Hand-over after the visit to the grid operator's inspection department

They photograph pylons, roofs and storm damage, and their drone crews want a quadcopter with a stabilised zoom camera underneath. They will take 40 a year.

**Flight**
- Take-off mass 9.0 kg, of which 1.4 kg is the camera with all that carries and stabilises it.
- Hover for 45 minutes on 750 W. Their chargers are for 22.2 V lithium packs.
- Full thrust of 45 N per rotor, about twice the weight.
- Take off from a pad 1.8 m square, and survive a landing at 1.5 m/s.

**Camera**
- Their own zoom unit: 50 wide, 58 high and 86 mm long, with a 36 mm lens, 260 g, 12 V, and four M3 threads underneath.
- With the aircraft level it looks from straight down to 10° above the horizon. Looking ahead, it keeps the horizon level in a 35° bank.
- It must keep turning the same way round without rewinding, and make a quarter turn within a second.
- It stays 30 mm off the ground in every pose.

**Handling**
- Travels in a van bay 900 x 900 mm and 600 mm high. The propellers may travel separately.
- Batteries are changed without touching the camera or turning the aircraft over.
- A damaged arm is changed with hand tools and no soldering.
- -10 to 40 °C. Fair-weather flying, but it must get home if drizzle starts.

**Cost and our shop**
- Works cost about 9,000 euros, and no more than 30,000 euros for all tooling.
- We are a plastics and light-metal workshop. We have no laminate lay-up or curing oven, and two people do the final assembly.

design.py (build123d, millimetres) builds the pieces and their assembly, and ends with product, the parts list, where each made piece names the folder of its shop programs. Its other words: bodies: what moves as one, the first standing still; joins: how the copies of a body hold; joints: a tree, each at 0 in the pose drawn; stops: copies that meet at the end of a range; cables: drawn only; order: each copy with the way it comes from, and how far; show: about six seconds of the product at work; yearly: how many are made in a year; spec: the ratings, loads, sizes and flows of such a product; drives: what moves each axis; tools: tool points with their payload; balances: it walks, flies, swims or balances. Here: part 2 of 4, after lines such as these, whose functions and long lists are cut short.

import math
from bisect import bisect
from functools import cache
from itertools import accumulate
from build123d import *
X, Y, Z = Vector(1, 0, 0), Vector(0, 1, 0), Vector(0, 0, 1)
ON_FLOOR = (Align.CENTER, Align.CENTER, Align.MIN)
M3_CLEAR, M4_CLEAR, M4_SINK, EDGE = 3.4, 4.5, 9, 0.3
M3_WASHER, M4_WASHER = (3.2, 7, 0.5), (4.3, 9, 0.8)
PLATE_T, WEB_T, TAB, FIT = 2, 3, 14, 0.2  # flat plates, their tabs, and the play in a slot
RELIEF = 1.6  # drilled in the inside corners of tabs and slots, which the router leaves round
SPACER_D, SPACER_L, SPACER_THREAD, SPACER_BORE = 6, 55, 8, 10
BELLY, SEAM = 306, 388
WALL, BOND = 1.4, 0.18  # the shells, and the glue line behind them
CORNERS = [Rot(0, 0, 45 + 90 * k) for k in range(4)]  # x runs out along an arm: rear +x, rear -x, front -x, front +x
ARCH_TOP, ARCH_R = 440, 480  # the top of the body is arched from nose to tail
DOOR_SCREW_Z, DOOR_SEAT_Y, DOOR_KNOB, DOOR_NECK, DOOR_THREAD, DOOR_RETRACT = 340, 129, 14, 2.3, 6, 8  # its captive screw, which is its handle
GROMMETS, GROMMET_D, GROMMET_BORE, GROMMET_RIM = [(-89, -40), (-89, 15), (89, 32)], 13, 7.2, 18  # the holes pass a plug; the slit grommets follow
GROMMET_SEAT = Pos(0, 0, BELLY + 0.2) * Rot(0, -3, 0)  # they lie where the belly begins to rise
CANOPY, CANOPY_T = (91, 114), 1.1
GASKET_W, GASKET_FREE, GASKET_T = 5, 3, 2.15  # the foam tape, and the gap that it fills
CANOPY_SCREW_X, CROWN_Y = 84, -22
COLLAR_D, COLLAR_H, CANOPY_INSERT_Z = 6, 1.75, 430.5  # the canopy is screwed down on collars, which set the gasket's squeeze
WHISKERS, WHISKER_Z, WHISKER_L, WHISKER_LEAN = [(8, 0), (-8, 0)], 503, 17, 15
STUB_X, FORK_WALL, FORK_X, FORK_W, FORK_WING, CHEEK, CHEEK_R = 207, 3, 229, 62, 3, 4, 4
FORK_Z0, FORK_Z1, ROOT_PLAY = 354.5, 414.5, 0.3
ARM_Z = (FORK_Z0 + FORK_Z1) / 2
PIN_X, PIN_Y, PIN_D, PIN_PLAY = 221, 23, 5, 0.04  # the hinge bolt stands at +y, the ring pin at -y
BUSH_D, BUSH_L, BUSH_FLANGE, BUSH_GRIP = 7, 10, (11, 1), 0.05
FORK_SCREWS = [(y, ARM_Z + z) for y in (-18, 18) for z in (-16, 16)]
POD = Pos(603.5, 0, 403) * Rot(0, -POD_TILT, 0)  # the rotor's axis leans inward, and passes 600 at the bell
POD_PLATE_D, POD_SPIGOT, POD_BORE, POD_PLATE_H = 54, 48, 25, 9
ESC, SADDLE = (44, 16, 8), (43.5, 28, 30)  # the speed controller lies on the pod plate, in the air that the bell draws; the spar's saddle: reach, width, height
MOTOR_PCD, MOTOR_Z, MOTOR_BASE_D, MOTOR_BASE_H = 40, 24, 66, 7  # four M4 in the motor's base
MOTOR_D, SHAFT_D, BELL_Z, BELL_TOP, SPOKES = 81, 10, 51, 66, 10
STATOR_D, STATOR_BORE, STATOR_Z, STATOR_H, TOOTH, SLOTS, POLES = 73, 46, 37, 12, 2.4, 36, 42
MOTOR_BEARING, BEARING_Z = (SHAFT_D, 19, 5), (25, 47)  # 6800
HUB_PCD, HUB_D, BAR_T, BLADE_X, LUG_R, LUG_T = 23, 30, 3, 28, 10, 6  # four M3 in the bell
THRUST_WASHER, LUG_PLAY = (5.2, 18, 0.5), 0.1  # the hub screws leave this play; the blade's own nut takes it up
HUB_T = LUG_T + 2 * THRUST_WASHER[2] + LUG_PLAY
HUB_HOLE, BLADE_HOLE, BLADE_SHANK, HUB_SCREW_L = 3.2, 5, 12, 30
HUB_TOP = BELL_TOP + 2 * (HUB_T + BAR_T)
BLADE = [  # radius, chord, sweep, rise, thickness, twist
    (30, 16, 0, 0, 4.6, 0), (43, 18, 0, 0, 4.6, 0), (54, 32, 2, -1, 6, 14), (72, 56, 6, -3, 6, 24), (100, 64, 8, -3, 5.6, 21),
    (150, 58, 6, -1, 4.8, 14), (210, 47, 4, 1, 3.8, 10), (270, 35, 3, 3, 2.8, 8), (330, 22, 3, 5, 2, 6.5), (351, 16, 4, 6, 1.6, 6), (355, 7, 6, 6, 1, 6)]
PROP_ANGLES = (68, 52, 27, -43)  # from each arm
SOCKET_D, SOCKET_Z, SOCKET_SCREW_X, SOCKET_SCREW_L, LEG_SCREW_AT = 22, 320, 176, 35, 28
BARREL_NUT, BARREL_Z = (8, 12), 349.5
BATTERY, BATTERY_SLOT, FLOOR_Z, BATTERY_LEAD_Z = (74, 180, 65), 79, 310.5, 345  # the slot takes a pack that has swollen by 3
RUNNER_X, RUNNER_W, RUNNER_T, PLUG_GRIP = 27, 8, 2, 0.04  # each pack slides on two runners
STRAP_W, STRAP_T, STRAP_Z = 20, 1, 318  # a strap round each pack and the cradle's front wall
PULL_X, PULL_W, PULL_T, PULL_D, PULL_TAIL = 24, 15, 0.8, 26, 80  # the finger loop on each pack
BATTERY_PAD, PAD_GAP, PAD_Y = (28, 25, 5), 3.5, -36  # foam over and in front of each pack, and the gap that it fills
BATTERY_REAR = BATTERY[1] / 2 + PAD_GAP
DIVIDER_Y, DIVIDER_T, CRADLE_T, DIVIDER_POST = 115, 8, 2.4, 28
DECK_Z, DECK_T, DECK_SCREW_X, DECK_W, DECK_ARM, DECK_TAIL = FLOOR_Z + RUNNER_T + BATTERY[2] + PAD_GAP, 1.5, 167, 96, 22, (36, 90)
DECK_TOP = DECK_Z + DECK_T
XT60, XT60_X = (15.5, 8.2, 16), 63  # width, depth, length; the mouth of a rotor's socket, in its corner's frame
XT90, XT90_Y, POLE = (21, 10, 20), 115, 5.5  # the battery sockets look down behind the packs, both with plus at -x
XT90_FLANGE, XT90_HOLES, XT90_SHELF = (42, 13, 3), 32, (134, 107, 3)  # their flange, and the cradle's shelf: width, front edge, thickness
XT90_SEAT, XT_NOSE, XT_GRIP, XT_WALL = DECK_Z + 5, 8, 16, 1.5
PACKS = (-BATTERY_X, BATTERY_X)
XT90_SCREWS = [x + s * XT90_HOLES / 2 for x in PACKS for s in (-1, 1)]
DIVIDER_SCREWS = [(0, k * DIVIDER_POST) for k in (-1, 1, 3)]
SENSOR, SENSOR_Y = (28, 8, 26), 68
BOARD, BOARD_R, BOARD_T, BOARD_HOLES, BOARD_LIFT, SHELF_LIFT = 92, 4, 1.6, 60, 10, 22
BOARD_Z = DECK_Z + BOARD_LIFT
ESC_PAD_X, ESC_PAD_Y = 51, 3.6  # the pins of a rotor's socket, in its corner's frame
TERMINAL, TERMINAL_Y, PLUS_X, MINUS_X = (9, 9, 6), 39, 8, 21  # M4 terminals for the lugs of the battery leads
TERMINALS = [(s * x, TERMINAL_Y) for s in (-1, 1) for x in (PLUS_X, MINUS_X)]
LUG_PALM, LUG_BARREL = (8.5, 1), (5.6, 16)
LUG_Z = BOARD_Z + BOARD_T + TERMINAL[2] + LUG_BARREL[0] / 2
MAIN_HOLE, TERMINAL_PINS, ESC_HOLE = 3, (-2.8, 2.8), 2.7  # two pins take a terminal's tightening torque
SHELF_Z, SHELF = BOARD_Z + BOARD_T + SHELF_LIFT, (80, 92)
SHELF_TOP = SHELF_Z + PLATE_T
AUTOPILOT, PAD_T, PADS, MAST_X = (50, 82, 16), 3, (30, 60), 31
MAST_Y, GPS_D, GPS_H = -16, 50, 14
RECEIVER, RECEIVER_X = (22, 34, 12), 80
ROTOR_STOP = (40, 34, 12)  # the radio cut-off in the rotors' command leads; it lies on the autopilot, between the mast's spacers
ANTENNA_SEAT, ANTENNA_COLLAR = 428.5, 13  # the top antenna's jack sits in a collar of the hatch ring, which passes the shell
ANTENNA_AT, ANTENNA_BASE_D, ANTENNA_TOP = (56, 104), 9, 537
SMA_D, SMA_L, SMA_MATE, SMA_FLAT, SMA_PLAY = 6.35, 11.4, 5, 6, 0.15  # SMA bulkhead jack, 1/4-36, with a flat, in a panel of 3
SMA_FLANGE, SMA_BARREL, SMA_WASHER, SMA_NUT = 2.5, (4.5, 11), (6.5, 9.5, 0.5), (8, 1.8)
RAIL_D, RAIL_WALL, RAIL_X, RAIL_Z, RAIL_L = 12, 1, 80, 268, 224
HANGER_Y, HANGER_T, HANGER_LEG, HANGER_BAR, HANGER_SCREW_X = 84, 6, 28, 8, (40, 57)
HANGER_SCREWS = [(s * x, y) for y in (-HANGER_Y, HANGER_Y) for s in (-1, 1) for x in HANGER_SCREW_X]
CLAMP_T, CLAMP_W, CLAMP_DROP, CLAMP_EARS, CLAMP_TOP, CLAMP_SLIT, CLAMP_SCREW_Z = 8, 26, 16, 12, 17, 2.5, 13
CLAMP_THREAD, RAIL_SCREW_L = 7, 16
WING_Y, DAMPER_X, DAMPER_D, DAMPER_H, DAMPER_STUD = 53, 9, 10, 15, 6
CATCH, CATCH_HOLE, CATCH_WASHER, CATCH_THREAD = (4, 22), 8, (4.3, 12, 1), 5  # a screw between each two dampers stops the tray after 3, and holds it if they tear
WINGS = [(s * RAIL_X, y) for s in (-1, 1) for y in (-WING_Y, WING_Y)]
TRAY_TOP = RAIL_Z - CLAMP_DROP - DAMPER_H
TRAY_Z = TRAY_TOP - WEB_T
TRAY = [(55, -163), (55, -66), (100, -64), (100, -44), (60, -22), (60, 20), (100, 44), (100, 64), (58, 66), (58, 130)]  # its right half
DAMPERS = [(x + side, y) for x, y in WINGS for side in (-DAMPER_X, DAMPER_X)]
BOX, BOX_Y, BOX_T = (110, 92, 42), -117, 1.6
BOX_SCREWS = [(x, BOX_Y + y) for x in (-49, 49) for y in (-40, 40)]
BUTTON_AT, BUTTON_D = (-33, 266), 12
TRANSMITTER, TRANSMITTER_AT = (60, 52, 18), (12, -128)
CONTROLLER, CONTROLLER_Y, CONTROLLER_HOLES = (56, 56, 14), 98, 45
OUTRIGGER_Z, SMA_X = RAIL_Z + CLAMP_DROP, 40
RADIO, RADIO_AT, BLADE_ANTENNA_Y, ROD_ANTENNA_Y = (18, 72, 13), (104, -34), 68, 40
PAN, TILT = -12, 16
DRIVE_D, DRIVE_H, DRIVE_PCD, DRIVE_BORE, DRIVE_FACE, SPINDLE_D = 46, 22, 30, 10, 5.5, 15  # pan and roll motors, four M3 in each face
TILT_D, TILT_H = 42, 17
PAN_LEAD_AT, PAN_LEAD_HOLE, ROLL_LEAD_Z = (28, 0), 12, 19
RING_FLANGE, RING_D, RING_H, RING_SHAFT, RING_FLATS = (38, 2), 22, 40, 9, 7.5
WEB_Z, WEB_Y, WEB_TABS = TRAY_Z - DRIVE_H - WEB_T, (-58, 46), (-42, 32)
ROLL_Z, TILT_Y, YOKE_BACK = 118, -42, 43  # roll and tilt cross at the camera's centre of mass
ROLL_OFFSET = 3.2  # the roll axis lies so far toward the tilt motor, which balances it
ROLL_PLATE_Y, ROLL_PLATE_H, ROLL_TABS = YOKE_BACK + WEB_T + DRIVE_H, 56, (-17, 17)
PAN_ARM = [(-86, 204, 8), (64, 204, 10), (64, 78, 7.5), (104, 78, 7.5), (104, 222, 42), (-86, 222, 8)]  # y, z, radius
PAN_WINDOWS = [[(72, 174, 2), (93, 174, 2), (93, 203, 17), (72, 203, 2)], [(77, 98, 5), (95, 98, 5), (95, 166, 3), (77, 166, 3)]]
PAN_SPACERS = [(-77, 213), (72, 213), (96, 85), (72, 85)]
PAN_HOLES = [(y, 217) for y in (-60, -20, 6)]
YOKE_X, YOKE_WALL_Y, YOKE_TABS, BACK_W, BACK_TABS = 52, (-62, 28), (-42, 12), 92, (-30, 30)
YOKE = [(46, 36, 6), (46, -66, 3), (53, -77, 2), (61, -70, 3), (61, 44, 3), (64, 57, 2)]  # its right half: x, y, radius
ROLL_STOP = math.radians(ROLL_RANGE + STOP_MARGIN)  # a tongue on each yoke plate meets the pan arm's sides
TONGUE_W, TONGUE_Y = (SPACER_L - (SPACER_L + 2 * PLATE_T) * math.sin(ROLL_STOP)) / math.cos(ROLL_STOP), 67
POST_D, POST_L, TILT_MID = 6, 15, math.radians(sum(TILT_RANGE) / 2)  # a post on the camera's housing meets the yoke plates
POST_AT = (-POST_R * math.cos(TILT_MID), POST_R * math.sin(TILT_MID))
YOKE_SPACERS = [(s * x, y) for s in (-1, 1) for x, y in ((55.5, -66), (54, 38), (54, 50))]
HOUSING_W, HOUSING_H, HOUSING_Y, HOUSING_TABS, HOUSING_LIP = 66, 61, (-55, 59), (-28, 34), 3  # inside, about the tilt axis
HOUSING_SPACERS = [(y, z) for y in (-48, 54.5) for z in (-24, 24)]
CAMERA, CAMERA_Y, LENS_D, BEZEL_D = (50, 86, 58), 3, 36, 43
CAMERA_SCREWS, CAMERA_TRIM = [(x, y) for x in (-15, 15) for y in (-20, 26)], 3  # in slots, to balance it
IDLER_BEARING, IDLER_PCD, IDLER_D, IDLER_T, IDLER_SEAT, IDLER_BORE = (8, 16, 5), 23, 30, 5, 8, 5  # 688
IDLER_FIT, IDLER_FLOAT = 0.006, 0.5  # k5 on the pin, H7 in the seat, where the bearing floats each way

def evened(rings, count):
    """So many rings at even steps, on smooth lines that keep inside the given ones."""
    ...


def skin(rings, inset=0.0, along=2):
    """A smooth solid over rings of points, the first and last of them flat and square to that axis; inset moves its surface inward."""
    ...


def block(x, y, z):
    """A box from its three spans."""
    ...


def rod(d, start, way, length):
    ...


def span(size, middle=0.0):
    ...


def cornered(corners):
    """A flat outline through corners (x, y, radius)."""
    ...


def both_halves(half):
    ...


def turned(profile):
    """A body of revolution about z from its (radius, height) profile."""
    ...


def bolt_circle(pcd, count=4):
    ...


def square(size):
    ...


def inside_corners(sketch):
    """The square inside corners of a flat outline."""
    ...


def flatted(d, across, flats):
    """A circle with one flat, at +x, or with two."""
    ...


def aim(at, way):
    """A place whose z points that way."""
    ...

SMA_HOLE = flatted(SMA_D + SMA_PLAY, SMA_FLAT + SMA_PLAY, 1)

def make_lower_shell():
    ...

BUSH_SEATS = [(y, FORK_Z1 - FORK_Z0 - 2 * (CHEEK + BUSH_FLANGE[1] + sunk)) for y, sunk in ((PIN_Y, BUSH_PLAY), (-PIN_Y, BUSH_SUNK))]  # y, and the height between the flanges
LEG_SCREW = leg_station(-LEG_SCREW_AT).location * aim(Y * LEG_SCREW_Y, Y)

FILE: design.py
def clamp_outline():
    return cornered(both_halves([(CLAMP_W / 2, -CLAMP_DROP, 1), (CLAMP_W / 2, -4, 6), (CLAMP_EARS / 2, 8.5, 3.2), (CLAMP_EARS / 2, CLAMP_TOP, 1)]))


def make_rail_clamp():
    outline = clamp_outline()
    with BuildPart() as clamp:
        with BuildSketch():
            add(outline)
            Circle(RAIL_D / 2, mode=Mode.SUBTRACT)
            Rectangle(CLAMP_SLIT, CLAMP_TOP, align=(Align.CENTER, Align.MIN), mode=Mode.SUBTRACT)
        extrude(amount=CLAMP_T / 2, both=True)
        add([rod(M3_CLEAR, Y * CLAMP_SCREW_Z, X, CLAMP_EARS), rod(3, Y * CLAMP_SCREW_Z, -X, CLAMP_EARS)], mode=Mode.SUBTRACT)
        add([rod(3, (x, -CLAMP_DROP, 0), Y, CLAMP_THREAD + 1.5) for x in (-DAMPER_X, DAMPER_X)], mode=Mode.SUBTRACT)
        add(rod(3, (0, -CLAMP_DROP, 0), Y, CATCH_THREAD + 2.5), mode=Mode.SUBTRACT)
    return clamp.part


def make_tray():
    outline = cornered(both_halves([(x, y, 4) for x, y in TRAY]))
    with BuildPart() as tray:
        with BuildSketch():
            add(outline)
            with Locations((0, BOX_Y - 9)):
                RectangleRounded(80, 64, 5, mode=Mode.SUBTRACT)
            with Locations((-47.5, BOX_Y - 12), (47.5, BOX_Y - 12)):
                SlotOverall(30, 3.5, rotation=90, mode=Mode.SUBTRACT)
            with Locations((-45, 0), (45, 0)):
                SlotOverall(24, 3.5, rotation=90, mode=Mode.SUBTRACT)
            with Locations((0, CONTROLLER_Y)):
                RectangleRounded(CONTROLLER_HOLES - 7, CONTROLLER_HOLES - 7, 5, mode=Mode.SUBTRACT)
            controller = [(x, CONTROLLER_Y + y) for x, y in square(CONTROLLER_HOLES)]
            with Locations(DAMPERS + BOX_SCREWS + controller + bolt_circle(DRIVE_PCD)):
                Circle(M3_CLEAR / 2, mode=Mode.SUBTRACT)
            Circle(DRIVE_BORE / 2, mode=Mode.SUBTRACT)
            with Locations(PAN_LEAD_AT):
                Circle(PAN_LEAD_HOLE / 2, mode=Mode.SUBTRACT)
            with Locations(WINGS):
                Circle(CATCH_HOLE / 2, mode=Mode.SUBTRACT)
            with Locations([(x * 0.68, y * 0.85) for x, y in WINGS]):
                SlotOverall(22, 5, rotation=90, mode=Mode.SUBTRACT)
        extrude(amount=WEB_T)
    return tray.part


BOX_PORTS = [(-17, 10), (12, 4), (32, 4)]  # x of the cable slots in its back, and their width less 2


def make_equipment_box():
    with BuildPart() as box:
        with Locations((0, BOX_Y, TRAY_TOP)):
            Box(*BOX, align=ON_FLOOR)
        fillet(box.edges().filter_by(lambda e: e.center().Z > TRAY_TOP + 1), 1.2)
        add(block(span(BOX[0] - 2 * BOX_T), span(BOX[1] - 2 * BOX_T, BOX_Y), (TRAY_TOP, TRAY_TOP + BOX[2] - BOX_T)), mode=Mode.SUBTRACT)
        with BuildSketch(Plane.XY.offset(TRAY_TOP)):
            with Locations(BOX_SCREWS):
                Rectangle(9, 9)
                Circle(2.3 / 2, mode=Mode.SUBTRACT)
        extrude(amount=10)
        add(rod(BUTTON_D + 0.2, (BUTTON_AT[0], BOX_Y, BUTTON_AT[1]), -Y, BOX[1]), mode=Mode.SUBTRACT)
        with BuildSketch(Plane.XZ.offset(-BOX_Y)):
            for x, width in BOX_PORTS:
                with Locations((x, TRAY_TOP + 26)):
                    SlotOverall(width + 14, width + 2, rotation=90)
        extrude(amount=-BOX[1], mode=Mode.SUBTRACT)
        with BuildSketch(Plane.YZ):
            with Locations((BOX_Y - 24, TRAY_TOP + 17)):
                SlotOverall(16, 4, rotation=90)
        extrude(amount=BOX[0], both=True, mode=Mode.SUBTRACT)
    return box.part


def make_outrigger():
    with BuildPart() as plate:
        with BuildSketch():
            with Locations(((SMA_X - 3) / 2, 0)):
                RectangleRounded(SMA_X + 23, 18, 4)
            with GridLocations(2 * DAMPER_X, 0, 2, 1):
                Circle(M3_CLEAR / 2, mode=Mode.SUBTRACT)
            with Locations((SMA_X, 0)):
                add(SMA_HOLE, mode=Mode.SUBTRACT)
        extrude(amount=WEB_T)
    return plate.part


def make_radio_shelf():
    with BuildPart() as plate:
        with BuildSketch() as outline:
            RectangleRounded(CLAMP_W + 12, 18, 3)
            with Locations((RADIO_AT[0] - RAIL_X, 0)):
                RectangleRounded(RADIO[0], RADIO[1], 2)
            fillet([outline.vertices().sort_by_distance(corner)[0] for corner in inside_corners(outline.sketch_local)], 3)
            with GridLocations(2 * DAMPER_X, 0, 2, 1):
                Circle(M3_CLEAR / 2, mode=Mode.SUBTRACT)
        extrude(amount=WEB_T)
    return plate.part


# ---- Gimbal: flat plates whose tabs are glued in each other's slots, drawn together by spacers

def spacer(length):
    with BuildPart() as post:
        Cylinder(SPACER_D / 2, length, align=ON_FLOOR)
        chamfer(post.edges().filter_by(GeomType.CIRCLE), EDGE)
        with Locations(aim((0, 0, 0), -Z), (0, 0, length)):
            Hole(3 / 2, SPACER_BORE)
    return post.part


def make_spacer():
    return spacer(SPACER_L)


def make_housing_spacer():
    return spacer(HOUSING_W)


def tabbed(width, ends, tabs, thickness, holes=(), turn=0, slotted=0, key=None):
    """A plate of that width along x, between two ends along y, with tabs on both sides, and holes (x, y, diameter) that may be slotted along y; key is an opening at the origin."""
    with BuildPart() as plate:
        with BuildSketch(Plane.XY.rotated((0, 0, turn))) as outline:
            with Locations((0, sum(ends) / 2)):
                Rectangle(width, ends[1] - ends[0])
            with Locations([(0, y) for y in tabs]):
                Rectangle(width + 2 * PLATE_T, TAB)
            with Locations(inside_corners(outline.sketch_local)):
                Circle(RELIEF / 2, mode=Mode.SUBTRACT)
            if key:
                add(key, mode=Mode.SUBTRACT)
            for x, y, d in holes:
                with Locations((x, y)):
                    if slotted:
                        SlotCenterToCenter(slotted, d, rotation=90, mode=Mode.SUBTRACT)
                    else:
                        Circle(d / 2, mode=Mode.SUBTRACT)
        extrude(amount=thickness)
    return plate.part


def face_holes(pcd, bore, y=0, count=4):
    return [(0, y, bore)] + [(u, y + v, M3_CLEAR) for u, v in bolt_circle(pcd, count)]


def make_pan_side():
    outline, windows = cornered(PAN_ARM), [cornered(window) for window in PAN_WINDOWS]
    with BuildPart() as plate:
        with BuildSketch():
            add(outline)
            add(windows, mode=Mode.SUBTRACT)
            with Locations([(y, WEB_Z + WEB_T / 2) for y in WEB_TABS]):
                Rectangle(TAB + FIT, WEB_T + FIT, mode=Mode.SUBTRACT)
            with Locations([(ROLL_PLATE_Y + WEB_T / 2, ROLL_Z + z) for z in ROLL_TABS]):
                Rectangle(WEB_T + FIT, TAB + FIT, mode=Mode.SUBTRACT)
            with Locations(PAN_SPACERS):
                Circle(M3_CLEAR / 2, mode=Mode.SUBTRACT)
            with Locations(PAN_HOLES):
                Circle(2.5 / 2, mode=Mode.SUBTRACT)
        extrude(amount=PLATE_T)
    return plate.part


def make_pan_web():
    holes = [(x, y, M3_CLEAR) for x, y in bolt_circle(DRIVE_PCD)] + [(x, -40, 16) for x in (-12, 12)]
    return tabbed(SPACER_L, WEB_Y, WEB_TABS, WEB_T, holes, key=flatted(RING_SHAFT + 2 * FIT, RING_FLATS + 2 * FIT, 2))


def make_roll_plate():
    return tabbed(SPACER_L, span(ROLL_PLATE_H), ROLL_TABS, WEB_T, [(x + ROLL_OFFSET, y, d) for x, y, d in face_holes(DRIVE_PCD, DRIVE_BORE) + [(0, ROLL_LEAD_Z, 6)]])


def make_yoke_plate():
    corners, (left, right), back = both_halves(YOKE), span(TONGUE_W, ROLL_OFFSET * (1 - 1 / math.cos(ROLL_STOP))), YOKE[-1][1]
    shape = cornered([*corners[:len(YOKE)], (right, back, 3), (right, TONGUE_Y, 0.5), (left, TONGUE_Y, 0.5), (left, back, 3), *corners[len(YOKE):]])
    with BuildPart() as plate:
        with BuildSketch() as outline:
            add(shape)
            with Locations([(s * (YOKE_X + WEB_T / 2), y) for s in (-1, 1) for y in YOKE_TABS]):
                Rectangle(WEB_T + FIT, TAB + FIT, mode=Mode.SUBTRACT)
            with Locations([(x, YOKE_BACK + WEB_T / 2) for x in BACK_TABS]):
                Rectangle(TAB + FIT, WEB_T + FIT, mode=Mode.SUBTRACT)
            with Locations(inside_corners(outline.sketch_local)):
                Circle(RELIEF / 2, mode=Mode.SUBTRACT)
            with Locations(YOKE_SPACERS):
                Circle(M3_CLEAR / 2, mode=Mode.SUBTRACT)
        extrude(amount=PLATE_T)
    return plate.part


def make_yoke_back():
    return tabbed(SPACER_L, span(BACK_W), BACK_TABS, WEB_T, face_holes(DRIVE_PCD, DRIVE_BORE, ROLL_OFFSET), turn=-90)


def make_tilt_wall():
    return tabbed(SPACER_L, YOKE_WALL_Y, YOKE_TABS, WEB_T, face_holes(DRIVE_PCD, DRIVE_BORE, TILT_Y), turn=-90)


def make_idler_wall():
    return tabbed(SPACER_L, YOKE_WALL_Y, YOKE_TABS, WEB_T, face_holes(IDLER_PCD, IDLER_RELIEF, TILT_Y), turn=-90)


def housing_side(screws):
    margin = PLATE_T + HOUSING_LIP
    with BuildPart() as plate:
        with BuildSketch() as outline:
            with Locations((sum(HOUSING_Y) / 2, 0)):
                RectangleRounded(HOUSING_Y[1] - HOUSING_Y[0] + 2 * margin, HOUSING_H + 2 * margin, 3)
            with Locations([(y, s * (HOUSING_H + PLATE_T) / 2) for y in HOUSING_TABS for s in (-1, 1)]):
                Rectangle(TAB + FIT, PLATE_T + FIT, mode=Mode.SUBTRACT)
            with Locations((HOUSING_Y[0] - PLATE_T / 2, 0), (HOUSING_Y[1] + PLATE_T / 2, 0)):
                Rectangle(PLATE_T + FIT, TAB + FIT, mode=Mode.SUBTRACT)
            with Locations(inside_corners(outline.sketch_local)):
                Circle(RELIEF / 2, mode=Mode.SUBTRACT)
            with Locations(HOUSING_SPACERS + screws):
                Circle(M3_CLEAR / 2, mode=Mode.SUBTRACT)
            Circle(DRIVE_BORE / 2, mode=Mode.SUBTRACT)
        extrude(amount=PLATE_T)
    return plate.part


def make_housing_motor_side():
    return housing_side(bolt_circle(DRIVE_PCD))


def make_housing_idler_side():
    return housing_side(bolt_circle(IDLER_PCD) + [POST_AT])


HOUSING_ENDS = (HOUSING_Y[0] - PLATE_T, HOUSING_Y[1] + PLATE_T)


def make_housing_top():
    return tabbed(HOUSING_W, HOUSING_ENDS, HOUSING_TABS, PLATE_T)


def make_housing_floor():
    return tabbed(HOUSING_W, HOUSING_ENDS, HOUSING_TABS, PLATE_T, [(x, y, M3_CLEAR) for x, y in CAMERA_SCREWS], slotted=2 * CAMERA_TRIM)


def make_housing_front():
    return tabbed(HOUSING_W, span(HOUSING_H), [0], PLATE_T, [(0, 0, BEZEL_D - 3 + FIT)])


def make_housing_back():
    return tabbed(HOUSING_W, span(HOUSING_H), [0], PLATE_T, [(x, y, 6) for x in (-16, 0, 16) for y in (-10, 10)])


BEZEL = [(LENS_D / 2 + 0.5, -PLATE_T), (BEZEL_D / 2 - 1.8, -PLATE_T), (BEZEL_D / 2 - 1.5, 0.3 - PLATE_T), (BEZEL_D / 2 - 1.5, 0), (BEZEL_D / 2, 0),
         (BEZEL_D / 2, 2.5), (BEZEL_D / 2 - 0.5, 3), (LENS_D / 2 + 1.5, 3), (LENS_D / 2 + 0.5, 2)]


def make_lens_bezel():
    return turned(BEZEL)


IDLER_RELIEF = IDLER_BEARING[1] - 2
IDLER_SHOULDER = YOKE_X - HOUSING_W / 2 - PLATE_T - IDLER_BEARING[2] - IDLER_FLOAT
IDLER_R = (IDLER_BEARING[0] + IDLER_FIT) / 2
IDLER_PIN = [(IDLER_BORE / 2, 0), (IDLER_D / 2 - 0.3, 0), (IDLER_D / 2, 0.3), (IDLER_D / 2, IDLER_T - 0.3), (IDLER_D / 2 - 0.3, IDLER_T), (5, IDLER_T),
             (5, IDLER_SHOULDER), (IDLER_R, IDLER_SHOULDER), (IDLER_R, IDLER_SHOULDER + 4.2),
             (IDLER_R - 0.3, IDLER_SHOULDER + 4.5), (IDLER_BORE / 2, IDLER_SHOULDER + 4.5)]


def make_idler_pin():
    with BuildPart() as pin:
        add(turned(IDLER_PIN))
        with Locations(bolt_circle(IDLER_PCD)):
            Hole(3 / 2)
    return pin.part


def make_idler_seat():
    with BuildPart() as seat:
        Cylinder(IDLER_D / 2, IDLER_SEAT, align=ON_FLOOR)
        with Locations((0, 0, IDLER_SEAT)):
            CounterBoreHole(IDLER_RELIEF / 2, (IDLER_BEARING[1] + IDLER_FIT) / 2, IDLER_BEARING[2] + 2 * IDLER_FLOAT)
        ends = seat.edges().filter_by(GeomType.CIRCLE).group_by(Axis.Z)
        chamfer(ends[-1] + ends[0].sort_by(SortBy.RADIUS)[-1:], 0.3)
        with Locations(bolt_circle(IDLER_PCD)):
            Hole(3 / 2)
    return seat.part


# ---- Standard parts

def hexagon(across, z0, z1):
    return Solid.extrude(Face(Wire.make_polygon([(across / math.sqrt(3) * math.cos(k * math.pi / 3), across / math.sqrt(3) * math.sin(k * math.pi / 3), z0) for k in range(6)])), (0, 0, z1 - z0))


def screw(d, length, head, key=0.0):
    """A screw with that head profile, from the shank outward and up to the axis."""
    top = head[-1][1]
    with BuildPart() as body:
        add(turned([(0, -length), (0.38 * d, -length), (d / 2, 0.12 * d - length), *head]))
        if key:
            add(hexagon(key, top - 0.4 * d, top), mode=Mode.SUBTRACT)
    return body.part


def cap_screw(d, length):
    r = {3: 2.75, 4: 3.5}[d]
    return screw(d, length, [(d / 2, 0), (r, 0), (r, 0.9 * d), (r - 0.1 * d, d), (0, d)], {3: 2.5, 4: 3}[d])


def button_screw(d, length):
    r, h = 0.95 * d, 0.55 * d
    return screw(d, length, [(d / 2, 0), (r, 0), (r, 0.15 * h), (0.9 * r, 0.4 * h), (0.45 * r, h), (0, h)], {3: 2, 4: 2.5}[d])


def countersunk_screw(d, length):
    return screw(d, length, [(d / 2, -0.62 * d), (1.12 * d, 0), (0, 0)], {3: 2, 4: 2.5}[d])


def set_screw(d, length):
    return screw(d, length, [(d / 2, 0), (0, 0)], d / 2)


def tapping_screw():
    return screw(2.9, 9.5, [(1.45, 0), (2.75, 0), (2.75, 1.3), (1.8, 2.4), (0, 2.4)], 1.8)


def thumb_screw():
    return screw(3, 12, [(1.5, 0), (3.5, 0), (3.5, 1), (2.2, 2), (2.2, 5), (3.5, 6), (3.5, 10), (3, 10.5), (0, 10.5)])


def nut(d, across, height, collar=0.0):
    with BuildPart() as body:
        add(hexagon(across, 0, height))
        if collar:
            Cylinder(0.47 * across, height + collar, align=ON_FLOOR)
        Hole(d / 2)
    return body.part


def ring(bore, outside, z0, z1):
    return turned([(bore / 2, z0), (outside / 2, z0), (outside / 2, z1), (bore / 2, z1)])


def washer(bore, outside, thickness):
    return ring(bore, outside, 0, thickness)


def bearing_rings(bore, outside, width):
    land = bore + 0.32 * (outside - bore)
    return ring(bore, land, 0, width), ring(land + 0.4, outside, 0, width)


def standoff(length, stud):
    with BuildPart() as post:
        add([hexagon(5.5, 0, length), rod(3, (0, 0, 0), -Z, stud)])
        with Locations((0, 0, length)):
            Hole(3 / 2, 6.5)
    return post.part


PIN_L, LIP = FORK_Z1 - FORK_Z0, 1.5


def shoulder_screw(d, length, thread_d, thread_l, head_d, head_h):
    r, head = (d - PIN_PLAY) / 2, head_d / 2
    return screw(thread_d, length + thread_l, [(thread_d / 2, -length), (r, -length), (r, 0), (head, 0), (head, 0.9 * head_h), (head - 0.4, head_h), (0, head_h)], 0.6 * d)


def make_door_screw():
    r, neck = DOOR_KNOB / 2, DOOR_SEAT_Y - DIVIDER_Y - 1
    return screw(3, neck + 1 + DOOR_THREAD, [(1.5, -neck), (DOOR_NECK / 2, -neck), (DOOR_NECK / 2, 0), (4, 0), (4, 5), (r, 6), (r, 11), (r - 1, 12), (0, 12)])


def flanged(bore, d, length, flange_d, flange_t):
    """A bush or an insert; its flange's outer face lies on z = 0."""
    return turned([(bore / 2, 0), (bore / 2, -length), (d / 2 - EDGE, -length), (d / 2, EDGE - length), (d / 2, -flange_t), (flange_d / 2, -flange_t), (flange_d / 2, 0)])


def make_barrel_nut():
    with BuildPart() as barrel:
        Cylinder(BARREL_NUT[0] / 2, BARREL_NUT[1], rotation=(90, 0, 0))
        Hole(4 / 2)
    return barrel.part


def make_stop_post():
    return ring(3, POST_D, 0, POST_L)


def make_ring_pin():
    r = (PIN_D - PIN_PLAY) / 2
    with BuildPart() as pin:
        add(turned([(0, -PIN_L - 13), (r - 1, -PIN_L - 13), (r, -PIN_L - 11), (r, 0), (3.5, 0), (3.5, 5), (0, 5)]))
        with Locations(Pos(0, 0, 4) * Rot(0, 17, 0) * Pos(12, 0, 0)):
            Torus(12, 0.9)
    return pin.part


def make_grommet():
    r, b, rim = GROMMET_D / 2, GROMMET_BORE / 2, GROMMET_RIM / 2
    return turned([(b, -LIP), (rim - 0.8, -LIP), (rim, 0), (r, 0), (r, WALL), (rim, WALL), (rim - 0.8, WALL + LIP), (b, WALL + LIP)])


def make_cable_bush():
    r, end = (IDLER_BORE + PLUG_GRIP) / 2, IDLER_PIN[-1][1]
    return turned([(2, 0), (r, 0), (r, end), (3.5, end), (3.5, end + 1), (2.6, end + 1), (2, end + 0.4)])


def make_cable_tie():
    with BuildPart() as tie:
        with BuildSketch():
            SlotOverall(8.4, 6, rotation=90)
            with Locations((4.2, 0)):
                Rectangle(3.6, 4)
            SlotOverall(6.4, 4, rotation=90, mode=Mode.SUBTRACT)
        extrude(amount=2.5)
    return tie.part


def make_damper():
    r = DAMPER_D / 2
    with BuildPart() as damper:
        add(turned([(0, 0), (r, 0), (r, 3), (r - 1, 5), (r - 1, DAMPER_H - 5), (r, DAMPER_H - 3), (r, DAMPER_H), (1.5, DAMPER_H), (1.5, DAMPER_H + DAMPER_STUD), (0, DAMPER_H + DAMPER_STUD)]))
        Hole(3 / 2, 6)
    return damper.part


# ---- The rotor's motor, a bought outrunner, and its blades

def make_motor_base():
    r, top, seat = STATOR_BORE / 2, BEARING_Z[1] + MOTOR_BEARING[2], MOTOR_BEARING[1] / 2
    foot, low = MOTOR_Z + MOTOR_BASE_H, BEARING_Z[0] + MOTOR_BEARING[2]
    with BuildPart() as base:
        add(turned([(seat, MOTOR_Z), (MOTOR_BASE_D / 2, MOTOR_Z), (MOTOR_BASE_D / 2, foot), (12, foot), (12, STATOR_Z + 4), (r - 2, STATOR_Z + 4), (r - 2, STATOR_Z),
                    (r, STATOR_Z), (r, STATOR_Z + STATOR_H), (r - 2, STATOR_Z + STATOR_H), (r - 2, STATOR_Z + 7), (12, STATOR_Z + 7), (12, top), (seat, top),
                    (seat, BEARING_Z[1]), (seat - 1, BEARING_Z[1]), (seat - 1, low), (seat, low)]))
        with BuildSketch(Plane.XY.offset(MOTOR_Z)):
            with Locations(bolt_circle(MOTOR_PCD)):
                Circle(4 / 2)
            with PolarLocations(27, 8, 22.5):
                Circle(4)
        extrude(amount=MOTOR_BASE_H, mode=Mode.SUBTRACT)
        with PolarLocations(16.5, 8, 22.5):
            Hole(3.5)
    return base.part


def make_stator_core():
    with BuildPart() as core:
        with BuildSketch(Plane.XY.offset(STATOR_Z)):
            Circle(STATOR_BORE / 2 + 2.5)
            with PolarLocations(STATOR_D / 2 - 6.5, SLOTS):
                Rectangle(12, TOOTH)
            with PolarLocations(STATOR_D / 2 - 0.85, SLOTS):
                Rectangle(1.5, 5)
            Circle(STATOR_BORE / 2, mode=Mode.SUBTRACT)
        extrude(amount=STATOR_H)
    return core.part


def make_winding():
    inner = STATOR_BORE / 2 + 3.2
    with BuildPart() as winding:
        with BuildSketch(*[Plane.YZ.rotated((0, 0, 360 * k / SLOTS)).offset(inner) for k in range(SLOTS)]):
            with Locations((0, STATOR_Z + STATOR_H / 2)):
                SlotOverall(STATOR_H + 5, TOOTH + 2, rotation=90)
                Rectangle(TOOTH, STATOR_H, mode=Mode.SUBTRACT)
        extrude(amount=8.4)
        add(ring(2 * inner + 1, 2 * inner + 5, STATOR_Z - 4, STATOR_Z - 2))  # the end connections
    return winding.part


MAGNET_T, AIR_GAP = 1.8, 0.4
FLUX_BORE = STATOR_D + 2 * (AIR_GAP + MAGNET_T)


def make_magnets():
    with BuildPart() as magnets:
        with BuildSketch(Plane.XY.offset(STATOR_Z)):
            Circle(FLUX_BORE / 2)
            Circle(FLUX_BORE / 2 - MAGNET_T, mode=Mode.SUBTRACT)
            with PolarLocations(FLUX_BORE / 2 - MAGNET_T, POLES):
                Rectangle(2 * MAGNET_T - 1, 1, mode=Mode.SUBTRACT)
        extrude(amount=STATOR_H)
    return magnets.part


def make_flux_ring():
    r = MOTOR_D / 2
    return turned([(FLUX_BORE / 2, STATOR_Z - 2), (r, STATOR_Z - 2), (r, BELL_Z - 4), (r - 0.5, BELL_Z - 3.5), (r, BELL_Z - 3), (r, BELL_Z), (FLUX_BORE / 2, BELL_Z)])

def make_bell():
    r, bearing_top = MOTOR_D / 2, BEARING_Z[1] + MOTOR_BEARING[2]
    with BuildPart() as bell:
        add(turned([(SHAFT_D / 2, bearing_top), (6.3, bearing_top), (6.3, 54), (15, 56), (15, 62.5), (25, 62.5), (35, 57), (FLUX_BORE / 2, 53), (FLUX_BORE / 2, BELL_Z),
                    (r, BELL_Z), (r, 54), (36.5, 59), (26, 65), (HUB_D / 2, BELL_TOP), (SHAFT_D / 2, BELL_TOP)]))
        with BuildSketch(Plane.XY.offset(BELL_Z + 3)):
            with PolarLocations(0, SPOKES):
                Polygon((23, -4), (37, -8.6), (38, 0), (37, 8.6), (23, 4), align=None)
            with Locations(bolt_circle(HUB_PCD)):
                Circle(3 / 2)
        extrude(amount=BELL_TOP - BELL_Z, mode=Mode.SUBTRACT)
    return bell.part


def make_motor_shaft():
    r = (SHAFT_D - 0.04) / 2
    return turned([(0, MOTOR_Z - 1), (6.3, MOTOR_Z - 1), (6.3, BEARING_Z[0]), (SHAFT_D / 2, BEARING_Z[0]), (SHAFT_D / 2, BELL_TOP), (r, BELL_TOP), (r, HUB_TOP), (r - 0.5, HUB_TOP + 0.5), (0, HUB_TOP + 0.5)])


def aerofoil(radius, chord, sweep, rise, thickness, twist):
    turns = [math.radians(7.5 + 15 * k) for k in range(24)]
    camber = 0.002 * twist * chord
    flat = [Vector(0, chord / 2 * math.cos(t), thickness / 2 * math.sin(t) * (1 + 0.35 * math.cos(t)) + camber * math.sin(t) ** 2) for t in turns]
    return [p.rotate(Axis.X, twist) + Vector(radius, -sweep, LUG_T / 2 + rise) for p in flat]


def rotor_blade(hand):
    rings = evened([aerofoil(*row) for row in BLADE], 60)
    with BuildPart() as blade:
        add(skin([[Vector(p.X, hand * p.Y, p.Z) for p in ring[::hand]] for ring in rings], along=0))
        with Locations((BLADE_X, 0)):
            Cylinder(LUG_R, LUG_T, align=ON_FLOOR)
            Hole(BLADE_HOLE / 2, 10)
    return blade.part


def make_blade_ccw():
    return rotor_blade(1)


def make_blade_cw():
    return rotor_blade(-1)


# ---- Gimbal units

def drive_stator(d, h):
    """The fixed half of a gimbal motor: its face, the encoder inside it, the spindle and the winding."""
    with BuildPart() as stator:
        add(turned([(DRIVE_BORE / 2, 0), (d / 2 - 0.5, 0), (d / 2, 0.5), (d / 2, DRIVE_FACE), (11, DRIVE_FACE), (11, DRIVE_FACE + 1), (d / 2 - 3.5, DRIVE_FACE + 1),
                    (d / 2 - 3.5, h - DRIVE_FACE - 0.5), (9, h - DRIVE_FACE - 0.5), (9, h - DRIVE_FACE), (SPINDLE_D / 2, h - DRIVE_FACE), (SPINDLE_D / 2, h - 1), (DRIVE_BORE / 2, h - 1)]))
        with Locations(bolt_circle(DRIVE_PCD)):
            Hole(3 / 2, DRIVE_FACE)
    return stator.part


def drive_rotor(d, h):
    bore = SPINDLE_D / 2 + 0.03
    with BuildPart() as rotor:
        add(turned([(bore, h - DRIVE_FACE + 0.05), (d / 2 - 3, h - DRIVE_FACE + 0.05), (d / 2 - 3, DRIVE_FACE + 0.5), (d / 2, DRIVE_FACE + 0.5), (d / 2, h - 1), (d / 2 - 1, h), (bore, h)]))
        with Locations([(x, y, h) for x, y in bolt_circle(DRIVE_PCD)]):
            Hole(3 / 2, DRIVE_FACE)
    return rotor.part


def make_slip_ring_body():
    with BuildPart() as body:
        Cylinder(RING_FLANGE[0] / 2, RING_FLANGE[1], align=ON_FLOOR)
        Cylinder(RING_D / 2, RING_FLANGE[1] + RING_H, align=ON_FLOOR)
        fillet(body.edges().group_by(Axis.Z)[-1], 2)
        Hole(RING_SHAFT / 2 + 0.05, RING_H - 1.9)
        with Locations(bolt_circle(DRIVE_PCD)):
            Hole(3.2 / 2)
    return body.part


def make_slip_ring_shaft():
    """Its tube passes down through the pan motor, and its flats are keyed in the pan web."""
    reach, section = TRAY_TOP - WEB_Z - WEB_T, flatted(RING_SHAFT, RING_FLATS, 2)
    with BuildPart() as shaft:
        add(rod(RING_SHAFT, Z * (RING_H - 2), -Z, RING_H - 2 + reach))
        with BuildSketch(Plane.XY.offset(-reach)):
            add(section)
        extrude(amount=-WEB_T - 2)
    return shaft.part


def make_camera():
    front = HOUSING_Y[0] - 1
    with BuildPart() as camera:
        with Locations((0, CAMERA_Y, -HOUSING_H / 2)):
            Box(*CAMERA, align=ON_FLOOR)
        fillet(camera.edges().filter_by(Axis.Y), 3)
        add(rod(LENS_D, Y * front, Y, CAMERA_Y - front))
        with Locations([aim((x, y, -HOUSING_H / 2), -Z) for x, y in CAMERA_SCREWS]):
            Hole(3 / 2, 6)
        with Locations(CAMERA_SOCKET):
            Box(*PLUGS["Camera plug"][:2], 2 * PLUG_IN, mode=Mode.SUBTRACT)
    return camera.part


def make_camera_lens():
    with BuildPart() as lens:
        with BuildSketch(Plane.XZ):
            with BuildLine():
                Polyline((0, 3), (0, 0), (LENS_D / 2, 0), (LENS_D / 2, 0.8))
                TangentArc((0, 3), (LENS_D / 2, 0.8), tangent=(1, 0))
            make_face()
        revolve(axis=Axis.Z)
    return lens.part


# ---- Electric units, the cased ones drawn where they stand

PLUGS = {"Signal plug": (8, 4, 7), "Camera plug": (12, 4, 7), "Motor plug": (10, 5.6, 8), "Supply plug": (10.2, 5.2, 12)}  # JST-GH 5 and 8 ways, JST-XH 3 ways, XT30
PLUG_IN = 4
CAMERA_SOCKET = Plane((-CAMERA[0] / 2, 0, 0), x_dir=Y, z_dir=-X).location
AUTOPILOT_AT = (0, 0, SHELF_TOP + PAD_T)
GPS_AT = (0, CROWN_Y, SHELF_TOP + SPACER_L + PLATE_T)
RADIO_Z, TRANSMITTER_Z = OUTRIGGER_Z + WEB_T, TRAY_TOP + BOX[2] - BOX_T - TRANSMITTER[2]
CASES = {  # size, and the middle of the underside
    "Autopilot": (AUTOPILOT, AUTOPILOT_AT), "Rotor stop": (ROTOR_STOP, (0, MAST_Y, AUTOPILOT_AT[2] + AUTOPILOT[2])), "GPS": ((GPS_D, GPS_D, GPS_H), GPS_AT), "Receiver": (RECEIVER, (RECEIVER_X, 0, DECK_TOP)),
    "Radio": (RADIO, (*RADIO_AT, RADIO_Z)), "Transmitter": (TRANSMITTER, (*TRANSMITTER_AT, TRANSMITTER_Z)), "Gimbal controller": (CONTROLLER, (0, CONTROLLER_Y, TRAY_TOP))}
SOCKETS = {  # the unit, the side that the socket faces, and how far along that side
    "commands": ("Autopilot", -X, -27), "commands in": ("Rotor stop", -X, -11), "stop supply": ("Rotor stop", -Y, 0),
    "rotor 1": ("Rotor stop", X, 11), "rotor 2": ("Rotor stop", -X, 11), "rotor 3": ("Rotor stop", -Y, -10.5), "rotor 4": ("Rotor stop", -Y, 10.5),
    "5V A": ("Autopilot", -Y, -10), "5V B": ("Autopilot", -Y, 10), "position": ("Autopilot", Y, 0), "sticks": ("Autopilot", X, -3), "telemetry": ("Autopilot", X, 9),
    "gimbal": ("Autopilot", -X, 9), "safety": ("Autopilot", -X, -3), "current": ("Autopilot", Y, -14), "voltage": ("Autopilot", X, -26),
    "GPS": ("GPS", Y, 0), "receiver": ("Receiver", -Y, 0), "radio": ("Radio", Y, -4), "video 12V": ("Transmitter", Y, -22), "video in": ("Transmitter", Y, 0),
    "gimbal supply": ("Gimbal controller", -X, 6), "gimbal in": ("Gimbal controller", -X, -9),
    "roll motor": ("Gimbal controller", -Y, -15), "tilt motor": ("Gimbal controller", -Y, 0), "pan motor": ("Gimbal controller", -Y, 15),
    "pan encoder": ("Gimbal controller", X, -17), "roll encoder": ("Gimbal controller", X, -7), "tilt encoder": ("Gimbal controller", X, 3), "camera link": ("Gimbal controller", X, 14.5)}
PLUG_OF = {**dict.fromkeys(SOCKETS, "Signal plug"), **dict.fromkeys(("pan motor", "roll motor", "tilt motor"), "Motor plug"),
           **dict.fromkeys(("gimbal supply", "video 12V"), "Supply plug"), "camera link": "Camera plug"}


def socket_place(name):
    """The mouth of a socket, z pointing out of it."""
    unit, way, along = SOCKETS[name]
    size, at = CASES[unit]
    across = Y if way.X else X
    return Plane(Vector(at) + Z * size[2] / 2 + way * abs(way.dot(Vector(size))) / 2 + across * along, x_dir=Z.cross(way), z_dir=way).location


def cased(unit, corner=2.0, holes=()):
    size, at = CASES[unit]
    with BuildPart() as case:
        with BuildSketch(Plane(at)):
            RectangleRounded(size[0], size[1], corner)
        extrude(amount=size[2])
        fillet(case.edges().group_by(Axis.Z)[-1], 1.2)
        for name in (name for name in SOCKETS if SOCKETS[name][0] == unit):
            with Locations(socket_place(name)):
                Box(*PLUGS[PLUG_OF[name]][:2], 2 * PLUG_IN, mode=Mode.SUBTRACT)
        for x, y in holes:
            add(rod(3, Vector(at) + Vector(x, y), Z, 7), mode=Mode.SUBTRACT)
    return case.part


def small_plug(piece):
    width, depth, length = PLUGS[piece]
    with BuildPart() as plug:
        with Locations((0, 0, -PLUG_IN)):
            Box(width + PLUG_GRIP, depth, length, align=ON_FLOOR)
        with Locations((0, depth / 2, 0.5)):
            Box(3, 2, 2.5, align=ON_FLOOR)
    return plug.part


def make_battery():
    with BuildPart() as battery:
        Box(*BATTERY, align=ON_FLOOR)
        fillet(battery.edges(), 4)
    return battery.part


def make_battery_strap():
    half, front = BATTERY_SLOT / 2, -BATTERY[1] / 2 - CRADLE_T
    outside, inside = (cornered(both_halves([(half - STRAP_T + t, front - t, 1.5 + t), (half - STRAP_T + t, BATTERY_REAR + t, 5 + t)])) for t in (STRAP_T, 0))
    with BuildPart() as strap:
        with BuildSketch():
            add(outside)
            with Locations((0, BATTERY_REAR + STRAP_T)):  # where its ends lap
                Rectangle(60, 2 * STRAP_T)
            add(inside, mode=Mode.SUBTRACT)
        extrude(amount=STRAP_W)
    return strap.part


def make_pull_loop():
    """Its origin is the pack's upper rear edge."""
    with BuildPart() as loop:
        with BuildSketch(Plane.YZ):
            with Locations((-PULL_TAIL, 0)):
                Rectangle(PULL_TAIL + PULL_D / 2 + 1, 2 * PULL_T, align=Align.MIN)
            with Locations((PULL_D / 2 + 0.5, 2 * PULL_T - PULL_D / 2 - 0.2)):
                Circle(PULL_D / 2)
                Circle(PULL_D / 2 - PULL_T, mode=Mode.SUBTRACT)
        extrude(amount=PULL_W / 2, both=True)
    return loop.part


def make_speed_controller():
    with BuildPart() as esc:
        Box(*ESC, align=ON_FLOOR)
        fillet(esc.edges().filter_by(Axis.Z), 2)
        with Locations((0, 0, ESC[2])), GridLocations(3.6, 0, 8, 1):
            Box(1.8, ESC[1], 4, mode=Mode.SUBTRACT)
    return esc.part


def keyed(width, depth):
    """The section of an XT connector: the corners at its minus pole, +x, are cut, so that it mates one way only."""
    w, d, cut = width / 2, depth / 2, depth / 4
    return cornered([(x, y, 0) for x, y in ((-w, -d), (w - cut, -d), (w, cut - d), (w, d - cut), (w - cut, d), (-w, d))])


def xt_socket(width, depth, length):
    """Its mouth lies on z = 0 and looks up."""
    outside, mouth = keyed(width, depth), keyed(width - 2 * XT_WALL, depth - 2 * XT_WALL)
    with BuildPart() as socket:
        extrude(outside, amount=-length)
        extrude(mouth, amount=-XT_NOSE, mode=Mode.SUBTRACT)
    return socket.part


def xt_plug(width, depth, length):
    outside, nose = keyed(width, depth), keyed(width - 2 * XT_WALL + PLUG_GRIP, depth - 2 * XT_WALL)
    with BuildPart() as plug:
        extrude(outside, amount=length)
        extrude(nose, amount=-XT_NOSE)
    return plug.part


def make_battery_socket():
    body = xt_socket(*XT90)
    with BuildPart() as socket:
        with BuildSketch(Plane.XY.offset(DECK_Z - XT90_SEAT)):
            SlotOverall(*XT90_FLANGE[:2])
            Rectangle(XT90[0] - 2 * XT_WALL + 0.2, XT90[1] - 2 * XT_WALL + 0.2, mode=Mode.SUBTRACT)
            with GridLocations(XT90_HOLES, 0, 2, 1):
                Circle(M3_CLEAR / 2, mode=Mode.SUBTRACT)
        extrude(amount=XT90_FLANGE[2])
        add(body)
    return socket.part


def make_rotor_socket():
    body = xt_socket(*XT60)
    with BuildPart() as socket:
        add([body, *(rod(ESC_HOLE - 0.1, (x, 0, ESC_PAD_X - XT60_X), -Y, XT60[1] / 2 + BOARD_T + 1) for x in (-ESC_PAD_Y, ESC_PAD_Y))])
    return socket.part


def make_board_terminal():
    with BuildPart() as terminal:
        Box(*TERMINAL, align=ON_FLOOR)
        add([rod(MAIN_HOLE - 0.1, Y * pin, -Z, BOARD_T + 1) for pin in TERMINAL_PINS])
        with Locations((0, 0, TERMINAL[2])):
            Hole(4 / 2, TERMINAL[2] - 0.4)
    return terminal.part


def make_cable_lug():
    (palm, thickness), (d, reach) = LUG_PALM, LUG_BARREL
    with BuildPart() as lug:
        with BuildSketch():
            Circle(palm / 2)
            Rectangle(d - 1, reach / 2 + 1, align=(Align.CENTER, Align.MIN))
            Circle(4.3 / 2, mode=Mode.SUBTRACT)
        extrude(amount=thickness)
        add(rod(d, (0, reach / 2, d / 2), Y, reach / 2))
    return lug.part


def make_current_sensor():
    with BuildPart() as sensor:
        Box(*SENSOR, align=ON_FLOOR)
        with BuildSketch(Plane.XZ):
            with Locations((0, LUG_Z - DECK_TOP)):
                SlotOverall(SENSOR[0] - 4, 9)
        extrude(amount=SENSOR[1], both=True, mode=Mode.SUBTRACT)
    return sensor.part


def make_sma_jack():
    section = flatted(SMA_D, SMA_FLAT, 1)
    with BuildPart() as jack:
        extrude(section, amount=SMA_L)
        add([hexagon(SMA_NUT[0], -SMA_FLANGE, 0), rod(SMA_BARREL[0], -Z * SMA_FLANGE, -Z, SMA_BARREL[1])])
    return jack.part


def whip(base, length, d):
    r = ANTENNA_BASE_D / 2
    return turned([(SMA_D / 2, 0), (r, 0), (r, base), (d / 2, base + 3), (d / 2, length - 1.5), (d / 2 - 1.2, length), (0, length), (0, SMA_MATE), (SMA_D / 2, SMA_MATE)])


def make_top_antenna():
    return whip(12, ANTENNA_TOP - ANTENNA_SEAT - SMA_L + SMA_MATE, 6)


def make_rod_antenna():
    return whip(21, 81, 5.5)


def make_blade_antenna():
    outline = cornered(both_halves([(10, 0, 2), (9, 69, 2), (1, 73, 0)]))
    with BuildPart() as antenna:
        with BuildSketch(Plane.XZ):
            add(outline)
        extrude(amount=4.5, both=True)
        Hole(SMA_D / 2, SMA_MATE)
    return antenna.part


def make_whisker():
    r = M3_CLEAR / 2
    with BuildPart() as whisker:
        add(turned([(0, -3), (r, -3), (r + 0.6, -CANOPY_T - 0.3), (r, -CANOPY_T - 0.3), (r, 0.1), (r + 0.8, 0.1), (r, 2), (0, 2)]))
        add(rod(2, Z, Z.rotate(Axis.Y, WHISKER_LEAN), WHISKER_L))
    return whisker.part


def make_safety_switch():
    r = BUTTON_D / 2
    return turned([(0, -20), (r - 1, -20), (r - 1, -12), (r, -12), (r, 0), (7.2, 0), (7.2, 1.2), (5.6, 2), (4.6, 2), (4.6, 3), (0, 3.4)])


# ---- Where things stand

ROTORS = [corner * POD for corner in CORNERS]
PROPS = [rotor * Rot(0, 0, angle) for rotor, angle in zip(ROTORS, PROP_ANGLES)]
HALVES = [Location(), Rot(0, 0, 180)]
GIMBAL = Rot(0, 0, PAN)
CAMERA_AT = GIMBAL * Pos(0, TILT_Y, ROLL_Z) * Rot(TILT, 0, 0)
ACROSS, UPRIGHT = Plane.YZ.location, Plane.XZ.location  # a flat plate stood up across x, or across y
HOUSING_X, YOKE_Z = HOUSING_W / 2 + PLATE_T, span(SPACER_L, ROLL_Z)
PAN_DRIVE, ROLL_DRIVE, TILT_DRIVE = aim(Z * TRAY_Z, -Z), GIMBAL * aim((ROLL_OFFSET, ROLL_PLATE_Y, ROLL_Z), -Y), GIMBAL * aim((YOKE_X, TILT_Y, ROLL_Z), -X)
TILT_ROTOR, IDLER_PIN_AT = CAMERA_AT * aim(X * YOKE_X, -X), CAMERA_AT * aim(-X * HOUSING_X, -X)
IDLER_AT, SLIP_RING_AT = GIMBAL * aim((IDLER_SEAT - YOKE_X, TILT_Y, ROLL_Z), -X), Pos(0, 0, TRAY_TOP)
IDLER_BEARING_AT = IDLER_AT * Pos(0, 0, IDLER_SEAT - IDLER_FLOAT - IDLER_BEARING[2])
CANOPY_SEAT = ARCH_TOP + GASKET_T + CANOPY_T
GROMMET_AT = [Pos(x, y) * HALVES[x < 0] * GROMMET_SEAT for x, y in GROMMETS]
PACK_AT = [Pos(x, PAD_GAP, FLOOR_Z + RUNNER_T) for x in PACKS]
BATTERY_SOCKETS = [Pos(x, XT90_Y, DECK_Z) * Rot(180, 0, 0) for x in PACKS]
ROTOR_SOCKETS = [corner * Plane((XT60_X, 0, BOARD_Z + BOARD_T + XT60[1] / 2), x_dir=Y, z_dir=X).location for corner in CORNERS]
TERMINAL_AT = [Pos(x, y, BOARD_Z + BOARD_T) for x, y in TERMINALS]
LUG_SEAT = BELL_TOP + HUB_T + BAR_T + LUG_PLAY / 2 + THRUST_WASHER[2]  # the underside of a blade's root
CATCH_Z = TRAY_TOP + DAMPER_H - CATCH[1]
RAIL_SCREW_Z = RAIL_Z + RAIL_D / 2 - RAIL_WALL - 0.12 - RAIL_SCREW_L
on_rail = lambda s, y: Pos(s * RAIL_X, y, RAIL_Z) * HALVES[s < 0]
OUTRIGGERS = [on_rail(1, BLADE_ANTENNA_Y), on_rail(-1, ROD_ANTENNA_Y), on_rail(1, RADIO_AT[1])]
CLAMPS = [on_rail(s, y) * UPRIGHT for s in (-1, 1) for y in (-WING_Y, WING_Y)] + [at * Rot(180, 0, 0) * UPRIGHT for at in OUTRIGGERS]
SMA_JACKS = [Pos(*ANTENNA_AT, ANTENNA_SEAT)] + [at * Pos(SMA_X, 0, CLAMP_DROP + WEB_T) * Rot(180, 0, 0) for at in OUTRIGGERS[:2]]
ON_JACK = Pos(0, 0, SMA_L - SMA_MATE)  # an antenna seats on its jack's mating face


def on_face(frame, pcd, z, way):
    return [frame * aim((x, y, z), way) for x, y in bolt_circle(pcd)]


ROLES = {  # pieces that serve in several places: the piece, and where its copies stand (a screw's z points to its head)
    "fork inserts": ("Insert M4", [c * aim((STUB_X, y, z), X) for c in CORNERS for y, z in FORK_SCREWS]),
    "barrel nuts": ("Barrel nut", [c * Pos(SOCKET_SCREW_X, 0, BARREL_Z) for c in CORNERS]),
    "bushes": ("Root bush", [c * aim((PIN_X, y, ARM_Z + s * (height / 2 + BUSH_FLANGE[1])), Z * s) for c in CORNERS for y, height in BUSH_SEATS for s in (-1, 1)]),
    "floor nuts": ("Floor nut", [Pos(x, y, FLOOR_Z) for x, y in HANGER_SCREWS]),
    "deck inserts": ("Insert M3", [c * Pos(DECK_SCREW_X, 0, DECK_Z) for c in CORNERS]),
    "canopy inserts": ("Insert M3", [half * aim((CANOPY_SCREW_X, 0, CANOPY_INSERT_Z), -Z) for half in HALVES]),
    "divider inserts": ("Insert M3", [Pos(x, y, DECK_Z) for x, y in DIVIDER_SCREWS]),
    "door insert": ("Insert M3", [aim((0, DIVIDER_Y, DOOR_SCREW_Z), Y)]),
    "shelf inserts": ("Insert M3", [aim((x, XT90_Y, XT90_SEAT), -Z) for x in XT90_SCREWS]),
    "canopy washers": ("Sealing washer", [half * Pos(CANOPY_SCREW_X, 0, CANOPY_SEAT) for half in HALVES]),
    "canopy": ("Thumb screw", [half * Pos(CANOPY_SCREW_X, 0, CANOPY_SEAT + M3_WASHER[2]) for half in HALVES]),
    "fork": ("Fork screw", [c * aim((STUB_X + FORK_WALL, y, z), X) for c in CORNERS for y, z in FORK_SCREWS]),
    "socket washers": ("Washer M4", [c * aim((SOCKET_SCREW_X, 0, SOCKET_Z), -Z) for c in CORNERS]),
    "socket": ("Socket screw", [c * aim((SOCKET_SCREW_X, 0, SOCKET_Z - M4_WASHER[2]), -Z) for c in CORNERS]),
    "leg": ("Leg screw", [c * LEG_SCREW for c in CORNERS]),
    "lugs": ("Terminal screw", [at * Pos(0, 0, TERMINAL[2] + LUG_PALM[1]) for at in TERMINAL_AT]),
    "catch washers": ("Catch washer", [aim((x, y, CATCH_Z + CATCH_WASHER[2]), -Z) for x, y in WINGS]),
    "catch": ("Catch screw", [aim((x, y, CATCH_Z), -Z) for x, y in WINGS]),
    "thrust washers": ("Thrust washer", [prop * half * Pos(BLADE_X, 0, z) for prop in PROPS for z in (LUG_SEAT - THRUST_WASHER[2], LUG_SEAT + LUG_T) for half in HALVES]),
    "sleeves": ("Motor sleeve", [at for rotor in ROTORS for at in on_face(rotor, MOTOR_PCD, POD_PLATE_H, Z)]),
    "motor": ("Motor screw", [at for rotor in ROTORS for at in on_face(rotor, MOTOR_PCD, 0, -Z)]),
    "hub": ("Hub screw", [at for prop in PROPS for at in on_face(prop, HUB_PCD, HUB_TOP, Z)]),
    "blade": ("Blade screw", [prop * half * aim((BLADE_X, 0, BELL_TOP + HUB_T), -Z) for prop in PROPS for half in HALVES]),
    "blade nuts": ("Lock nut", [prop * half * Pos(BLADE_X, 0, HUB_TOP) for prop in PROPS for half in HALVES]),
    "hinge nuts": ("Lock nut", [c * aim((PIN_X, PIN_Y, FORK_Z0), -Z) for c in CORNERS]),
    "hanger": ("Hanger screw", [aim((x, y, BELLY - HANGER_BAR), -Z) for x, y in HANGER_SCREWS]),
    "rail": ("Set screw", [aim((x, y, RAIL_SCREW_Z), -Z) for x in (-RAIL_X, RAIL_X) for y in (-HANGER_Y, HANGER_Y)]),
    "clamp": ("Clamp screw", [at * aim((CLAMP_EARS / 2, CLAMP_SCREW_Z, 0), X) for at in CLAMPS]),
    "box": ("Box screw", [aim((x, y, TRAY_Z), -Z) for x, y in BOX_SCREWS]),
    "mast": ("Spacer", [Pos(x, MAST_Y, SHELF_TOP) for x in (-MAST_X, MAST_X)]),
    "pan spacers": ("Spacer", [GIMBAL * aim((-SPACER_L / 2, y, z), X) for y, z in PAN_SPACERS]),
    "yoke spacers": ("Spacer", [GIMBAL * Pos(x, y, YOKE_Z[0]) for x, y in YOKE_SPACERS]),
    "deck": ("Screw M3x8", [c * Pos(DECK_SCREW_X, 0, DECK_TOP) for c in CORNERS] + [Pos(x, y, DECK_TOP) for x, y in DIVIDER_SCREWS]),
    "battery sockets": ("Screw M3x8", [aim((x, XT90_Y, XT90_SEAT - XT90_FLANGE[2]), -Z) for x in XT90_SCREWS]),
    "mast foot": ("Screw M3x8", [aim((x, MAST_Y, SHELF_Z), -Z) for x in (-MAST_X, MAST_X)]),
    "mast head": ("Screw M3x8", [Pos(x, MAST_Y, GPS_AT[2]) for x in (-MAST_X, MAST_X)]),
    "outrigger": ("Screw M3x8", [at * Pos(x, 0, CLAMP_DROP + WEB_T) for at in OUTRIGGERS for x in (-DAMPER_X, DAMPER_X)]),
    "damper": ("Screw M3x8", [aim((x, y, TRAY_Z), -Z) for x, y in DAMPERS]),
    "controller": ("Screw M3x8", [aim((x, CONTROLLER_Y + y, TRAY_Z), -Z) for x, y in square(CONTROLLER_HOLES)]),
    "pan rotor": ("Screw M3x8", on_face(GIMBAL * PAN_DRIVE, DRIVE_PCD, DRIVE_H + WEB_T, Z)),
    "pan sides": ("Screw M3x8", [GIMBAL * aim((s * (SPACER_L / 2 + PLATE_T), y, z), X * s) for s in (-1, 1) for y, z in PAN_SPACERS]),
    "roll stator": ("Screw M3x8", on_face(ROLL_DRIVE, DRIVE_PCD, -WEB_T, -Z)),
    "roll rotor": ("Screw M3x8", on_face(ROLL_DRIVE, DRIVE_PCD, DRIVE_H + WEB_T, Z)),
    "yoke": ("Screw M3x8", [GIMBAL * aim((x, y, z + s * PLATE_T), Z * s) for s, z in zip((-1, 1), YOKE_Z) for x, y in YOKE_SPACERS]),
    "tilt stator": ("Screw M3x8", on_face(TILT_DRIVE, DRIVE_PCD, -WEB_T, -Z)),
    "idler seat": ("Screw M3x8", on_face(IDLER_AT, IDLER_PCD, IDLER_SEAT + WEB_T, Z)),
    "housing": ("Screw M3x8", [CAMERA_AT * aim((s * HOUSING_X, y, z), X * s) for s in (1, -1) for y, z in HOUSING_SPACERS]),
    "slip ring": ("Screw M3x10", on_face(SLIP_RING_AT, DRIVE_PCD, RING_FLANGE[1], Z)),
    "shelf": ("Screw M3x6", [Pos(x, y, SHELF_TOP) for x, y in square(BOARD_HOLES)]),
    "tilt rotor": ("Screw M3x6", on_face(TILT_ROTOR, DRIVE_PCD, TILT_H + PLATE_T, Z)),
    "idler pin": ("Screw M3x6", on_face(IDLER_PIN_AT, IDLER_PCD, -PLATE_T, -Z)),
    "stop post": ("Screw M3x6", [CAMERA_AT * aim((-HOUSING_W / 2, *POST_AT), X)]),
    "camera": ("Screw M3x6", [CAMERA_AT * aim((x, y, -HOUSING_H / 2 - PLATE_T), -Z) for x, y in CAMERA_SCREWS]),
    **{f"plug {name}": (PLUG_OF[name], [socket_place(name)]) for name in SOCKETS},
    "plug camera": ("Camera plug", [CAMERA_AT * CAMERA_SOCKET]),
}


def placed(piece, shape):
    return [at * shape for name, places in ROLES.values() if name == piece for at in places]


def at_each(frames, shape, offsets=(Location(),)):
    return [frame * offset * shape for frame in frames for offset in offsets]


if __name__ == "__main__":
    motor_inner, motor_outer = bearing_rings(*MOTOR_BEARING)
    idler_inner, idler_outer = bearing_rings(*IDLER_BEARING)
    stator, rotor = drive_stator(DRIVE_D, DRIVE_H), drive_rotor(DRIVE_D, DRIVE_H)
    blade_at = [half * Pos(0, 0, LUG_SEAT) for half in HALVES]
    over_pack, before_pack = Pos(0, PAD_Y, DECK_Z - BATTERY_PAD[2]), aim((0, -BATTERY[1] / 2, STRAP_Z + STRAP_W / 2), Y)
    pad_places = [Pos(x, 0, 0) * at for at in (over_pack, before_pack) for x in PACKS]
    assembly = Compound(children=[
        Location() * make_lower_shell(),  # Lower shell-1
